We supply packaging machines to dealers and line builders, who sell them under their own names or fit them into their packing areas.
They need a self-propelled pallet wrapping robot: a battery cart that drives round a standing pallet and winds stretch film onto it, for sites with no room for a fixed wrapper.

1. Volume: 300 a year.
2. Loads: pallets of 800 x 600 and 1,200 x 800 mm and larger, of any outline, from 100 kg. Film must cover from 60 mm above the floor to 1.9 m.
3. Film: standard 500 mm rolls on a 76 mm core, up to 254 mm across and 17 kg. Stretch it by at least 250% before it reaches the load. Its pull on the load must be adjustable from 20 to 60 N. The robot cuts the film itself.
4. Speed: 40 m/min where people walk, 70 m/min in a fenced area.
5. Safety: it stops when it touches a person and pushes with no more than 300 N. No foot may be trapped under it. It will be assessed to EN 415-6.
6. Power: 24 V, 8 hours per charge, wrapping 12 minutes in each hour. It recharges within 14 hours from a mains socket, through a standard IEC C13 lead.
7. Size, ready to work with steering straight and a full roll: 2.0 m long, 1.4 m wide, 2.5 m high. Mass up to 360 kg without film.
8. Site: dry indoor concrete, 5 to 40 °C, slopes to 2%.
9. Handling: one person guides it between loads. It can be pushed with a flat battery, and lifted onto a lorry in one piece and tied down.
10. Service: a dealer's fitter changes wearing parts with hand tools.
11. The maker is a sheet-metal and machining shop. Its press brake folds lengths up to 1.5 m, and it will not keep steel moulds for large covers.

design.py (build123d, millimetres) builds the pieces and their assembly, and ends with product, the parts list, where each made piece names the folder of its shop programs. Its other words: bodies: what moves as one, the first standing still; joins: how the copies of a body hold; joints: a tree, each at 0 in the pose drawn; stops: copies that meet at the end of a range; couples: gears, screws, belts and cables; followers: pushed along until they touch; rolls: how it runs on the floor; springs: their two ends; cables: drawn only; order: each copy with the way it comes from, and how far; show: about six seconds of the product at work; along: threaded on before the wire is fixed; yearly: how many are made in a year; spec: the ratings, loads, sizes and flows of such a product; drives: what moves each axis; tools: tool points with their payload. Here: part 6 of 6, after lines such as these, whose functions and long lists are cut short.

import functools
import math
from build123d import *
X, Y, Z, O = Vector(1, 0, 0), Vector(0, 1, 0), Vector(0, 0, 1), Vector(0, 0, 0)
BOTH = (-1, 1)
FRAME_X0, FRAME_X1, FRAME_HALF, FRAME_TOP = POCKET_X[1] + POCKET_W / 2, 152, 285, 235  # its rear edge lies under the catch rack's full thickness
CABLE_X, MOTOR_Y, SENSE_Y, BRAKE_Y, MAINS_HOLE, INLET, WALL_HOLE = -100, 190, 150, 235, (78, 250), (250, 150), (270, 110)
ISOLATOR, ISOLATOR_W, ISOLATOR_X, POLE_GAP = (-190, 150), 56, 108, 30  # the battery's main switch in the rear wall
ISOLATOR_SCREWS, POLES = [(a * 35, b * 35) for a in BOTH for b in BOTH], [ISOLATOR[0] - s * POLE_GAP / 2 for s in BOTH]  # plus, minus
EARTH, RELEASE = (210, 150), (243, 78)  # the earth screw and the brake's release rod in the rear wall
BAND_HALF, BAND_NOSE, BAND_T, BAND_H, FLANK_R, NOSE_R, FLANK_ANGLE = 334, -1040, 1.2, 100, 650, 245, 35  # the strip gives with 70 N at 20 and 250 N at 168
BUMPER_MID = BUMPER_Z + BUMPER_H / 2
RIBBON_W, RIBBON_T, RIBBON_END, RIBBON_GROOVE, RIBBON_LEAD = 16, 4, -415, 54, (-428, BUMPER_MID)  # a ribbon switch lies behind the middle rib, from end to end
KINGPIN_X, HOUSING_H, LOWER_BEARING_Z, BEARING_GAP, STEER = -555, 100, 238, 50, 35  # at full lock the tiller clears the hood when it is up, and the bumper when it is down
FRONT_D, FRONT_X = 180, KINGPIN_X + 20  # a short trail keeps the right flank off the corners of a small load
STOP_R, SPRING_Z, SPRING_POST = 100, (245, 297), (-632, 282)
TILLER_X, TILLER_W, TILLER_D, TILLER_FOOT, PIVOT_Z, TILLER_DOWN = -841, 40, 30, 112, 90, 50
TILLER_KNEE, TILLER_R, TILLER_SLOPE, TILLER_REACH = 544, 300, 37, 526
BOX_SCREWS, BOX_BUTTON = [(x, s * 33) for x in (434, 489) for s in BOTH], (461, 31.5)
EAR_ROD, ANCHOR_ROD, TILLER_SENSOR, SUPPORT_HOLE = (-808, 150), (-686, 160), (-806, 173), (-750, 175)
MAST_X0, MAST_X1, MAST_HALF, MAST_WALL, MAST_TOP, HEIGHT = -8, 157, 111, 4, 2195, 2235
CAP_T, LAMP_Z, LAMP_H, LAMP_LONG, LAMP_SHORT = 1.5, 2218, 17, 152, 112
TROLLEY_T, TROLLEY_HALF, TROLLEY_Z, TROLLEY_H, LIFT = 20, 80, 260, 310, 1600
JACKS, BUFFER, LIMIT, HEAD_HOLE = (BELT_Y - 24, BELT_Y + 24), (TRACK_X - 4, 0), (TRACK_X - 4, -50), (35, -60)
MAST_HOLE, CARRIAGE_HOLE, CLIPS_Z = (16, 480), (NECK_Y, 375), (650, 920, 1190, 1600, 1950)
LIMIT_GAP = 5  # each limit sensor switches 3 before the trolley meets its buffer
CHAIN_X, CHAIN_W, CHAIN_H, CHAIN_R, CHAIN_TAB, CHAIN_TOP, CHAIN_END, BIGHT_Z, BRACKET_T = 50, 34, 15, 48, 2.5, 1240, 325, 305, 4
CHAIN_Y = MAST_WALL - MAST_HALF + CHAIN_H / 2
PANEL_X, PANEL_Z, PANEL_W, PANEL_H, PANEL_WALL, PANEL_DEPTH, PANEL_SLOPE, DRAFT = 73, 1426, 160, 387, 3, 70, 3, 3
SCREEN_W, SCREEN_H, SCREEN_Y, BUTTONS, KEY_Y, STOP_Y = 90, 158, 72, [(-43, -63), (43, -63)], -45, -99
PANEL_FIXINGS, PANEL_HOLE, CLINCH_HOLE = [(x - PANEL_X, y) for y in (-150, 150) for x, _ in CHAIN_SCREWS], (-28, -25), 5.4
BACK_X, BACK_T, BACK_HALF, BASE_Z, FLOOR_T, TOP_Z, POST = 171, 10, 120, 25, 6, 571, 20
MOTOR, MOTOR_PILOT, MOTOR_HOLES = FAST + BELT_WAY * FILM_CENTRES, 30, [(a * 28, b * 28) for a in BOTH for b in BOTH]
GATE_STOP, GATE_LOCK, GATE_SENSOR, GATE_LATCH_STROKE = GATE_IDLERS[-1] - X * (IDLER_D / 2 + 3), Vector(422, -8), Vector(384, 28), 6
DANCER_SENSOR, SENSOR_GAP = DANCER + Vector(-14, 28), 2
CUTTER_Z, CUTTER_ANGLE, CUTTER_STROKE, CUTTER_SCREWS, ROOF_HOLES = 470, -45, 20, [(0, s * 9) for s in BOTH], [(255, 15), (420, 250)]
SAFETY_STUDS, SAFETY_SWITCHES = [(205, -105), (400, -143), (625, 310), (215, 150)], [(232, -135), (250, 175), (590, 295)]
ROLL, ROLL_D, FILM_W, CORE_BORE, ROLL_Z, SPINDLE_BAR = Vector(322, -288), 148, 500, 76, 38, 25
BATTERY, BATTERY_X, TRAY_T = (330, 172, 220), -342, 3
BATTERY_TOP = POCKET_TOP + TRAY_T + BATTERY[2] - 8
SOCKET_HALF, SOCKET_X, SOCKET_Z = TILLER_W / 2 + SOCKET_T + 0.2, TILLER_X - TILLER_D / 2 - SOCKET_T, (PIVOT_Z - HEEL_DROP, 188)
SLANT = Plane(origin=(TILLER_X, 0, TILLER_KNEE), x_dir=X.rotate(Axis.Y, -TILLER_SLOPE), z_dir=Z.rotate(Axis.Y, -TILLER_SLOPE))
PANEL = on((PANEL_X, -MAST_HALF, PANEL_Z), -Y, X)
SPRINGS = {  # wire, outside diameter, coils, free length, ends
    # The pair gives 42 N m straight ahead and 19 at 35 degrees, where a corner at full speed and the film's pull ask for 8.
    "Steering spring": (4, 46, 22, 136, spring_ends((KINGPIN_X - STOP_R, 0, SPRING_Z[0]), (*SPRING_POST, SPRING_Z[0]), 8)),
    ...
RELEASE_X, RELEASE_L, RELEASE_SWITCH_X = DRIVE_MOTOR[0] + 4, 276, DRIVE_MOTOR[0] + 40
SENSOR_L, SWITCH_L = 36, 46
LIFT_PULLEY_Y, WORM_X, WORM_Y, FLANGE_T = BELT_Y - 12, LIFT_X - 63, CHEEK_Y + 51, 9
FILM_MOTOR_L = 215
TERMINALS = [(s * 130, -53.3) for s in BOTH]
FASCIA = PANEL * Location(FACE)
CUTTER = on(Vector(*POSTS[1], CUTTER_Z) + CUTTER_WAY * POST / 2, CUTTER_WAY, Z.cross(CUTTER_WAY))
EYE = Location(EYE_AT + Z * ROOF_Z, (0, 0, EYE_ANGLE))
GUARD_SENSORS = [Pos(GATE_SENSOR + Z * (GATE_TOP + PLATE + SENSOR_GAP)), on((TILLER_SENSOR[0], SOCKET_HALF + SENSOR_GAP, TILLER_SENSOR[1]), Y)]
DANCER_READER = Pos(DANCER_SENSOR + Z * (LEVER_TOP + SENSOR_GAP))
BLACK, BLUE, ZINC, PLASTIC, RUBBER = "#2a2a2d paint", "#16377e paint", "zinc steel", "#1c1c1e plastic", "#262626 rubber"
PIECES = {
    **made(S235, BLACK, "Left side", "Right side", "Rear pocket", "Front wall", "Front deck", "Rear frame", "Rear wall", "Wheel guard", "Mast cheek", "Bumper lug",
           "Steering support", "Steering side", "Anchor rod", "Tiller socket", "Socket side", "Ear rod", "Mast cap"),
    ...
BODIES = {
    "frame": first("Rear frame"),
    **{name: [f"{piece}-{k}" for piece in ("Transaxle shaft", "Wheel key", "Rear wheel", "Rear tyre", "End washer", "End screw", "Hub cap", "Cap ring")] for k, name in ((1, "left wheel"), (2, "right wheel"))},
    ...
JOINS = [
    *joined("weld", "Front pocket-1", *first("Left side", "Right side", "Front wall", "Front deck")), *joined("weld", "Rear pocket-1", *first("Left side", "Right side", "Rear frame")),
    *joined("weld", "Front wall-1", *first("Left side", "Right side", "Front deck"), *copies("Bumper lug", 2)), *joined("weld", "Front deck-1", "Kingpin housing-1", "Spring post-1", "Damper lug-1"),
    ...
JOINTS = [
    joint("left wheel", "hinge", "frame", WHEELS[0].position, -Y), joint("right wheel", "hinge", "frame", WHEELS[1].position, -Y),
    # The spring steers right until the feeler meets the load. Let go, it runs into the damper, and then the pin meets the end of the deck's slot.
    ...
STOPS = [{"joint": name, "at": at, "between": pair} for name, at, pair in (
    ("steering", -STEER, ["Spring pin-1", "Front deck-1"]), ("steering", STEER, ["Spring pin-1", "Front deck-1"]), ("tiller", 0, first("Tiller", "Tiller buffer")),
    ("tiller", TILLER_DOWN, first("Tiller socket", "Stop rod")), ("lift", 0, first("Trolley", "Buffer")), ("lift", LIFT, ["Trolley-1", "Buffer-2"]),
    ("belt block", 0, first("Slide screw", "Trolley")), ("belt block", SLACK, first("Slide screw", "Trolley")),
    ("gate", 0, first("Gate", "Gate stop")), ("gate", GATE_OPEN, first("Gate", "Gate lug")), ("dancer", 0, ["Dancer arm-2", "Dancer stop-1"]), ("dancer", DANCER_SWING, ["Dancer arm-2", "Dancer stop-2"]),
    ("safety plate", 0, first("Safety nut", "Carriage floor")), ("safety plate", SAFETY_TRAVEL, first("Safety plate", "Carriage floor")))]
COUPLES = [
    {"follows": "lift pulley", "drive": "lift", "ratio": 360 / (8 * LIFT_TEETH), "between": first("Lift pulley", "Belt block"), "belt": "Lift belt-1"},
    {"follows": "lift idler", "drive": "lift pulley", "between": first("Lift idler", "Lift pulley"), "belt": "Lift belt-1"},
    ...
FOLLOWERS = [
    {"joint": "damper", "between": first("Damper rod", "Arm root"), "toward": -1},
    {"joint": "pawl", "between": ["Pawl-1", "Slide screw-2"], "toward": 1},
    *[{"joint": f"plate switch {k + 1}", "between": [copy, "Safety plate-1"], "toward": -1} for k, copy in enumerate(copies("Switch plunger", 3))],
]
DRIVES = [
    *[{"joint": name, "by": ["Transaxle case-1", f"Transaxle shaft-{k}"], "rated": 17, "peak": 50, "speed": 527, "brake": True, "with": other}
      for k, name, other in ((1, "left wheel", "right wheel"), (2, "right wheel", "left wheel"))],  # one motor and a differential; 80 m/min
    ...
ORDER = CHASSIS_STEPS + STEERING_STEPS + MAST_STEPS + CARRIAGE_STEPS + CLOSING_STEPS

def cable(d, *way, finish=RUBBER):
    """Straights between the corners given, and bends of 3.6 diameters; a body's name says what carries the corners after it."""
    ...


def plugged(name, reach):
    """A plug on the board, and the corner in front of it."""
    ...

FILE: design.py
def into_the_mast(hole, across, row, rise):
    """A lead's way through a hole in the mast's front, in the upper (0) or the lower row, and up into the clips."""
    y, z = hole * MAST_HOLE[0] + across, MAST_HOLE[1] + (2, -3.8)[row]
    return [(-45, y, z), (rise + 7, y, z), (rise + 7, y, 530), (rise, y, 600), (rise, y, 630)], (rise, y)


def up_the_mast(k):
    """The k-th of six thin leads that share the right hole, and the place where it rises."""
    return into_the_mast(1, 5.2 * (k % 3 - 1), k // 3, 13 + 6 * (k // 3))


def to_panel(k, offset, x, y, depth):
    """Up the mast, through the panel's back and on to what stands at x, y on the fascia."""
    foot, rise = up_the_mast(k)
    hole = Vector(PANEL_HOLE) + Vector(offset)
    spot = lambda place, *at: (place * Pos(*at)).position
    return [*foot, (*rise, PANEL_Z + hole.Y), (rise[0], -42, PANEL_Z + hole.Y), spot(PANEL, hole.X, hole.Y, -40), spot(PANEL, hole.X, hole.Y, 21), spot(FASCIA, x, y, -50), spot(FASCIA, x, y, -depth)]


def down_the_kingpin(plug, dx, y):
    x, low = KINGPIN_X + dx, FRONT_D + 7 - dx
    return [*plugged(plug, -135 + 2 * y), (-135 + 2 * y, 12 + y, 578), (-420, y, 578), (x, y, 545), (x, y, 420), "steering", (x, y, 340), (x, y, low), (-600, y, low)]


def to_tiller(s):
    y, on_grip = 2 * s, lambda across: SLANT.from_local_coords((BOX_BUTTON[0], across, 0))
    return [*down_the_kingpin("tiller buttons", -1.3, y), (-670, y - 23, 183), (-715, y - 23, 183), (-750, y - 21, 130), (-772, y - 8, 105), (-790, y - 6, 105), "tiller", (TILLER_X - 5, y, 105), (TILLER_X - 5, y, 230),
            (TILLER_X, y, 280), (TILLER_X, y, TILLER_KNEE, TILLER_R), on_grip(y), on_grip(s * (BOX_BUTTON[1] - 8))]


def to_carriage(k):
    """The k-th of four leads: by the left hole up the mast, through the energy chain and the sleeve."""
    across, row = 3.3 * BOTH[k % 2], k // 2
    foot, rise = into_the_mast(-1, across, row, 14.5 + 6.3 * row)
    x, over, back, low = CHAIN_X + 6.3 * (k - 1.5), CHAIN_TOP + 23, CHAIN_Y + 2 * CHAIN_R + 1.5, BIGHT_Z - CHAIN_R
    y, z = CARRIAGE_HOLE[0] + across, CARRIAGE_HOLE[1] - 3.3 * BOTH[row]
    return [*foot, (*rise, over), (x, CHAIN_Y, over), (x, CHAIN_Y, CHAIN_TOP - 30), "carriage", (x, CHAIN_Y, low, CHAIN_R), (x, back, low, CHAIN_R), (x, back, z), (x + 36, y, z), (BACK_X + BACK_T, y, z)]


def from_junction(y, way):
    """A gland in the top (1) or the bottom of the junction box."""
    return ["carriage", (199, y, CARRIAGE_HOLE[1] + way * 35)]


def isolated(pole, way):
    """A lead's way from above the frame down into the isolator: to its input (1) or its output (-1)."""
    return [(ISOLATOR_X + 4 * way, POLES[pole], z) for z in (424 + 8 * (way + 1), ISOLATOR[1] + ISOLATOR_W / 2)]


POST_TOP, FRONT_POSTS, REAR_POSTS = BATTERY_TOP + 8, BATTERY_X + TERMINALS[0][0], BATTERY_X + TERMINALS[1][0]
LAMP_BACK, RED = CAP_T + 5, "#b02020 rubber"

# Supply rails
#   Mains, 100 to 240 V, 4 A: inlet, three cores, fused charger. The inlet's earth also goes to its own screw, on a bare spot of the chassis.
#   Battery, 24 V 125 Ah from two blocks in series, 10 mm2, with a slow 80 A fuse: 45 A running, 110 A if all peaks meet.
#     The lockable isolator on the rear wall breaks both poles behind that fuse, ahead of everything else. The 125 A contactor then switches the three drives.
#     Lift and film drive each have a 30 A fuse at the start of their own 2 x 4 mm2 lead. All minus leads meet on the traction drive's stud, and the drives' commands are isolated.
#   Charging, 24 V 15 A through the 20 A branch fuse; the charger blocks travel while it is on.
#   Logic, 24 V 3 A through the 5 A branch fuse and the key switch, and 5 V 0.2 A from the board's regulator.
#   Armed, 24 V 2 A from the safety relay, on only with the contactor: the cutter's supply.
# Loads and inputs
#   Transaxle motor, 21 A and 60 A peak, 2 x 6 mm2: traction drive. Its brake, 1 A: the drive's brake output, through a safe output of the relay. Its pulse sensor: board and relay.
#   Lift motor, 13 A and 25 A peak, 2 x 2.5 mm2: lift drive. Its encoder and the two limit sensors: board.
#   Film motor, 11 A and 25 A peak: film drive, by two 4 mm2 cores in the energy chain and the junction box.
#   Cutter solenoid, 1.3 A: board, by the signal lead in the chain.
#   Screen with the red and green buttons, key switch, lamps, tiller buttons and tiller sensor: board.
#   The board's gyro counts laps by the heading, and stops a robot that turns half a circle at full lock, as it has then lost the load.
# Safety relay: each input has two channels of its own, which it tests. None passes the board.
#   Stop button, gate sensor (by the guard lead in the chain) and bumper: drop the contactor, the brake's coil, the armed rail and all enables.
#     The bumper's ribbon is fed at one end and read at the other, so a push, a short and a broken lead all trip it. Reset while it is pressed, the relay allows only reversing.
#   Release switch: the same, for as long as the wing nut on the rear wall holds the brake off, to push the robot.
#   The three plate switches, in series (by the guard lead): take away the enables for lowering, for travel ahead and for the film drive. Raising stays, so that a foot is freed.
#   Pulse sensor: over 45 m/min the relay trips. From there the robot stops in 152 (40 ms, then 2.3 m/s2), and the strip gives 174 before it meets the steering support.
#     In corners that room falls to 60, and the board slows to 25 m/min (55). The key's third position frees the full 80 m/min, for a fenced area only.
#   A second contact of the green button resets it.
CABLES = [
    cable(7, (FRONT_POSTS, -33, POST_TOP), (FRONT_POSTS, -33, 522), (FRONT_POSTS, 33, 522), (FRONT_POSTS, 33, POST_TOP), finish=RED),  # link between the blocks
    cable(7, (REAR_POSTS, -33, POST_TOP), (REAR_POSTS, -33, 590), (-149, -180, 590), (-149, -180, 485), finish=RED),  # plus to the fuse
    cable(7, (-134, -190, 470), (-60, -190, 470), *isolated(0, 1), finish=RED),  # fuse to isolator
    cable(7, (-149, -80, 380), (-149, -80, 440), (-60, POLES[0] + 20, 424), *isolated(0, -1), finish=RED),  # isolator to contactor
    cable(7, (-125, -60, 380), (-125, -60, 428), (-135, -150, 428), (-135, -150, 395), finish=RED),  # contactor to traction drive
    cable(7, (REAR_POSTS, 33, POST_TOP), (REAR_POSTS, 33, 605), (-129, -217, 605), (0, POLES[1], 560), *isolated(1, 1)),  # minus to isolator
    cable(7, (-129, -217, 395), (-129, -217, 424), *isolated(1, -1)),  # isolator to traction drive
    cable(7, (-149, -70, 320), (-149, -70, 288), (-149, -30, 288), finish=RED),  # contactor to the drive fuses
    cable(7, (-140, -150, 305), (-140, -150, 279.7), (-140, -30, 279.7)),  # minus to their bar
    cable(8, (-142, 30, 284), (-142, 160, 284), (-142, 160, 315)),  # fused lead to the lift drive
    cable(8, (-152, 30, 298), (-152, 110, 298), (-152, 110, 438), (-152, 145, 438)),  # and to the film drive
    cable(5, (-157, -88, 380), (-157, -88, 450), (-157, -120, 470), (-157, -120, 495), finish=RED),  # the contactor's input to the branch fuses
    cable(3, (-134, -112, 505), (-115, -112, 505), *plugged("supply", -115)[::-1], finish=RED),
    cable(3, (-123, -207, 395), (-123, -207, 436), *plugged("supply", -123)[::-1]),  # the logic's minus
    cable(7, (FRAME_X1 - 26, *INLET), (*MAINS_HOLE, INLET[1]), (*MAINS_HOLE, 275), (-60, 262, 285), (-150, 290, 300), (-227, 290, 300)),
    cable(3, *[(x, INLET[0] - 7, INLET[1]) for x in (FRAME_X1 - 26, 94)], *[(x, EARTH[0], EARTH[1] - z) for x, z in ((100, 45), (FRAME_X1 - 10.5, 45), (FRAME_X1 - 10.5, 17))], finish="#7fb020 rubber"),  # earth
    cable(4, (-232, 280, 388), (-232, 280, 600), (-124, -228, 617), (-124, -228, 395)),  # charger to minus
    cable(4, (-232, 250, 388), (-232, 250, 545), (-245, -120, 575), (-149, -120, 575), (-149, -120, 535), finish=RED),  # charger to its branch fuse
    cable(3, *plugged("charger", -135), (-135, 56, 580), (-232, 265, 580), (-232, 265, 388)),
    cable(9, (-119, -249, 330), (-84, -249, 330), (CABLE_X + 4, MOTOR_Y, 296), (CABLE_X + 4, MOTOR_Y, 202)),
    cable(4, (-104, 45, 334), (-78, 45, 334), (-78, 135, 315), (-78, 205, 255), (CABLE_X, BRAKE_Y, 255), (CABLE_X, BRAKE_Y, 182.3)),  # safety relay to the brake
    cable(4, *[(x, RELEASE[0], RELEASE[1] + 18) for x in (RELEASE_SWITCH_X, -53)], (-53, RELEASE[0], 200), *[(CABLE_X + 5, BRAKE_Y + 3, z) for z in (200, 272)], (-112, 165, 272), (-112, 34, 272), (-112, 34, 327.5)),  # release switch
    cable(4, *[(CABLE_X + 4, SENSE_Y + 1, z) for z in (190.6, 281)], (-112, 50, 281), (-112, 50, 327.5)),  # pulse sensor to the safety relay
    cable(4, *plugged("pulse sensor", -92), (CABLE_X - 5, SENSE_Y + 4, 345), (CABLE_X - 5, SENSE_Y + 4, 192)),
    cable(4, *plugged("traction drive", -98), (-98, -141, 380), (-119, -141, 380)),
    cable(4, *plugged("lift drive", -110), (-110, 150, 370), (-129, 150, 370)),
    cable(4, *plugged("film drive", -112), (-112, 150, 450), (-129, 150, 450)),
    cable(4, *plugged("safety relay", -128), (-128, 20, 410), (-128, 20, 372.5)),
    cable(4, (-125, 5, 350), (-125, -45, 350)),  # safety relay to the contactor's coil

    cable(4, (-104, 15, 340), (-85, 15, 340), (-85, -141, 362), (-119, -141, 362)),  # its enables to the traction drive, and that drive's brake output
    cable(4, (-104, 65, 340), (-85, 65, 340), (-85, 178, 340), (-129, 178, 340)),  # to the lift drive
    cable(4, (-104, 65, 360), (-85, 65, 360), (-85, 160, 435), (-129, 160, 435)),  # and to the film drive
    cable(7, (-129, 240, 350), (-90, 240, 350), (-90, WORM_Y, 420), (WORM_X - 40, WORM_Y, 420)),
    cable(4, *plugged("encoder", -104), (-104, WORM_Y, 543), (WORM_X - 25, WORM_Y, 543)),
    *[cable(4, *[(RIBBON_LEAD[0], s * y, BUMPER_MID) for y in (BAND_HALF, 305)], *[(x, s * WALL_HOLE[0], WALL_HOLE[1]) for x in (RIBBON_LEAD[0], -340)], (-190, s * SENSE_Y, 208),
            *[(CABLE_X - 4, s * (SENSE_Y - 4), z) for z in (208, 290)], (-120, 40 + 20 * s, 290), (-120, 40 + 20 * s, 327.5)) for s in BOTH],
    cable(4, *plugged("lower limit", -76), *[(CABLE_X + 4, -SENSE_Y - 4, z) for z in (345, 204)], (*LIMIT, 204), (*LIMIT, TROLLEY_Z - LIMIT_GAP - SENSOR_L)),
    cable(4, *plugged("key", -90), *to_panel(0, (-4, -3), 0, KEY_Y, 25)),
    cable(5, *plugged("screen", -85), *to_panel(1, (-3, 4), -28, 35, 26)),
    cable(4, (-112, 40, 372.5), (-112, 40, 410), (-80, 20, 470), *to_panel(3, (2, -5), 0, STOP_Y, 30)),
    cable(4, (-112, 52, 372.5), (-112, 52, 410), (-80, 28, 470), *to_panel(4, (4, 2), *BUTTONS[1], 25)),  # reset, and the key's third position
    cable(3, *[(FASCIA * Pos(x, y, -depth)).position for x, y, depth in ((BUTTONS[1][0] - 5, BUTTONS[1][1], 25), (BUTTONS[1][0] - 5, BUTTONS[1][1], 40), (5, KEY_Y, 40), (5, KEY_Y, 25))]),
    *[cable(3, *[(FASCIA * Pos(x, v, -depth)).position for v, depth in ((y + 5, 25), (y + 5, 42), (0, 42), (0, 26))]) for x, y in BUTTONS],
    cable(4, *plugged("lamps", -80), *up_the_mast(2)[0], *[(*up_the_mast(2)[1], z) for z in (1970, 2000)], *[(HEAD_HOLE[0] - 4, HEAD_HOLE[1], z) for z in (2150, LAMP_Z)], (MAST_X0 + LAMP_BACK, HEAD_HOLE[1], LAMP_Z)),
    *[cable(4, (end, s * 72, LAMP_Z), (x, s * 72, LAMP_Z), (x, s * (MAST_HALF - LAMP_BACK), LAMP_Z)) for end, x, s in ((MAST_X0 + LAMP_BACK, 25, -1), (MAST_X1 - LAMP_BACK, 125, -1), (MAST_X1 - LAMP_BACK, 125, 1))],
    cable(4, *plugged("upper limit", -75), *up_the_mast(5)[0], *[(*up_the_mast(5)[1], z) for z in (1970, 2000)], *[(HEAD_HOLE[0] + 3, HEAD_HOLE[1] + 3, z) for z in (2150, 2225)], (90, -32, 2225), (*LIMIT, 2225),
          (*LIMIT, TROLLEY_Z + TROLLEY_H + LIFT + LIMIT_GAP + SENSOR_L)),
    *[cable(3, *to_tiller(s)) for s in BOTH],
    cable(3, *down_the_kingpin("tiller sensor", 2.3, 0), (-670, 20, 182), (SUPPORT_HOLE[0] + 20, 8, 182), *[(SUPPORT_HOLE[0], y, SUPPORT_HOLE[1]) for y in (22, 80)],
          *[(TILLER_SENSOR[0], y, TILLER_SENSOR[1]) for y in (80, SOCKET_HALF + SENSOR_GAP + SENSOR_L)]),
    *[cable(6, (-129, 232 + 8 * k, 474 + 8 * k), (-90, 232 + 8 * k, 474 + 8 * k), (-90, -19.3 + 6.6 * k, 474 + 8 * k), *to_carriage(k), finish=finish) for k, finish in enumerate((RED, RUBBER))],  # film motor
    cable(CHAIN_H, *[(CHAIN_X, CHAIN_Y, CHAIN_TOP - dz) for dz in (20, 50)], "carriage", *[(CHAIN_X, CHAIN_Y + dy, BIGHT_Z - CHAIN_R, CHAIN_R) for dy in (0, 2 * CHAIN_R)],
          (CHAIN_X, CHAIN_Y + 2 * CHAIN_R, CHAIN_END - 20), finish=PLASTIC),  # the energy chain's links, round the four leads
    cable(6, *plugged("carriage", -105), *to_carriage(2)),  # signal lead
    cable(6, (-104, 30, 360), (-72, 30, 360), (-72, -12.7, 476), *to_carriage(3)),  # guard lead
    cable(7, *from_junction(-18, -1), (199, -18, 310), MOTOR + Z * 310, MOTOR + Z * (TOP_Z - FILM_MOTOR_L)),
    cable(4, *from_junction(-14, 1), (199, -14, 480), (225, 195, 480), (300, 205, 474), *[(CUTTER * Pos(-x, 0, 15)).position for x in (37, 15)]),
    cable(4, *from_junction(-21, 1), (199, -21, 495), (220, 200, 500), (385, 225, 503), *[(ROOF_HOLES[1][0] + 4, ROOF_HOLES[1][1], z) for z in (503, 592)],
          *[(EYE * Pos(-x, -5, 15)).position for x in (36, 16)]),
    cable(4, *from_junction(-48, 1), (199, -48, 524), (216, 200, 512), (380, 225, 513), *[(ROOF_HOLES[1][0] - 4, ROOF_HOLES[1][1], z) for z in (513, 625)],
          DANCER_SENSOR + Z * 625, (DANCER_READER * Pos(0, 0, SENSOR_L)).position),
    cable(4, *from_junction(-56, 1), (199, -56, 535), *[(*ROOF_HOLES[0], z) for z in (535, 646)], GATE_SENSOR + Z * 646, (GUARD_SENSORS[0] * Pos(0, 0, SENSOR_L)).position),
    *[cable(4, *from_junction(y, -1), (199, y, 110), *[(*spot, z) for z in (110, BASE_Z + SWITCH_L)]) for y, spot in zip((-75, -55), SAFETY_SWITCHES)],
    cable(4, "carriage", (SAFETY_SWITCHES[1][0] + 9, SAFETY_SWITCHES[1][1], 55), (300, 215, 50), (400, 255, 50), (SAFETY_SWITCHES[2][0] - 9, SAFETY_SWITCHES[2][1], 55)),
]

product = {
    "name": "Self-propelled pallet wrapping robot",
    "yearly": 300,
    "pieces": PIECES, "bodies": BODIES, "joins": JOINS, "joints": JOINTS, "stops": STOPS, "couples": COUPLES, "followers": FOLLOWERS, "drives": DRIVES,
    "springs": [{"copy": f"{name}-{k + 1}", "from": [a, list(SPRINGS[name][-1][0] + Z * rise)], "to": [b, list(SPRINGS[name][-1][1] + Z * rise)]}
                for name, a, b, rises in (("Steering spring", "steering", "frame", (0, SPRING_Z[1] - SPRING_Z[0])), ("Tiller spring", "tiller", "steering", (0,)),
                                          ("Dancer spring", "dancer", "carriage", (0,)), ("Pawl spring", "pawl", "carriage", (0,)))
                for k, rise in enumerate(rises)],
    "rolls": {"along": [-1, 0, 0], "wheels": [["left wheel", "Rear tyre-1"], ["right wheel", "Rear tyre-2"], ["front wheel", "Front tyre-1"]]},
    "tools": [{"on": "Roll spindle-1", "at": list(ROLL + Z * (ROLL_Z + FILM_W / 2)), "payload_kg": 17}],
    "cables": CABLES, "order": ORDER,
    "show": [{"move": {"roll": 500, "fast roller": 1440, "film roll": -170, "feeler wheel": 200, "dancer": 15}, "seconds": 1.5},
             {"move": {"roll": 1400, "lift": LIFT, "steering": -20, "fast roller": 4320, "film roll": -510, "feeler wheel": 570}, "seconds": 2.5},
             {"move": {"roll": 2200, "lift": 0, "steering": 0, "fast roller": 7200, "film roll": -850, "feeler wheel": 900}, "seconds": 2},
             {"move": {"cutter": CUTTER_STROKE, "dancer": 0}, "seconds": 0.4}, {"move": {"cutter": 0, "tiller": 30}, "seconds": 0.6}],
    "spec": {"size": [1753, 1168, 2235], "grams": 332000, "volts": 24, "run_hours": 8},
}
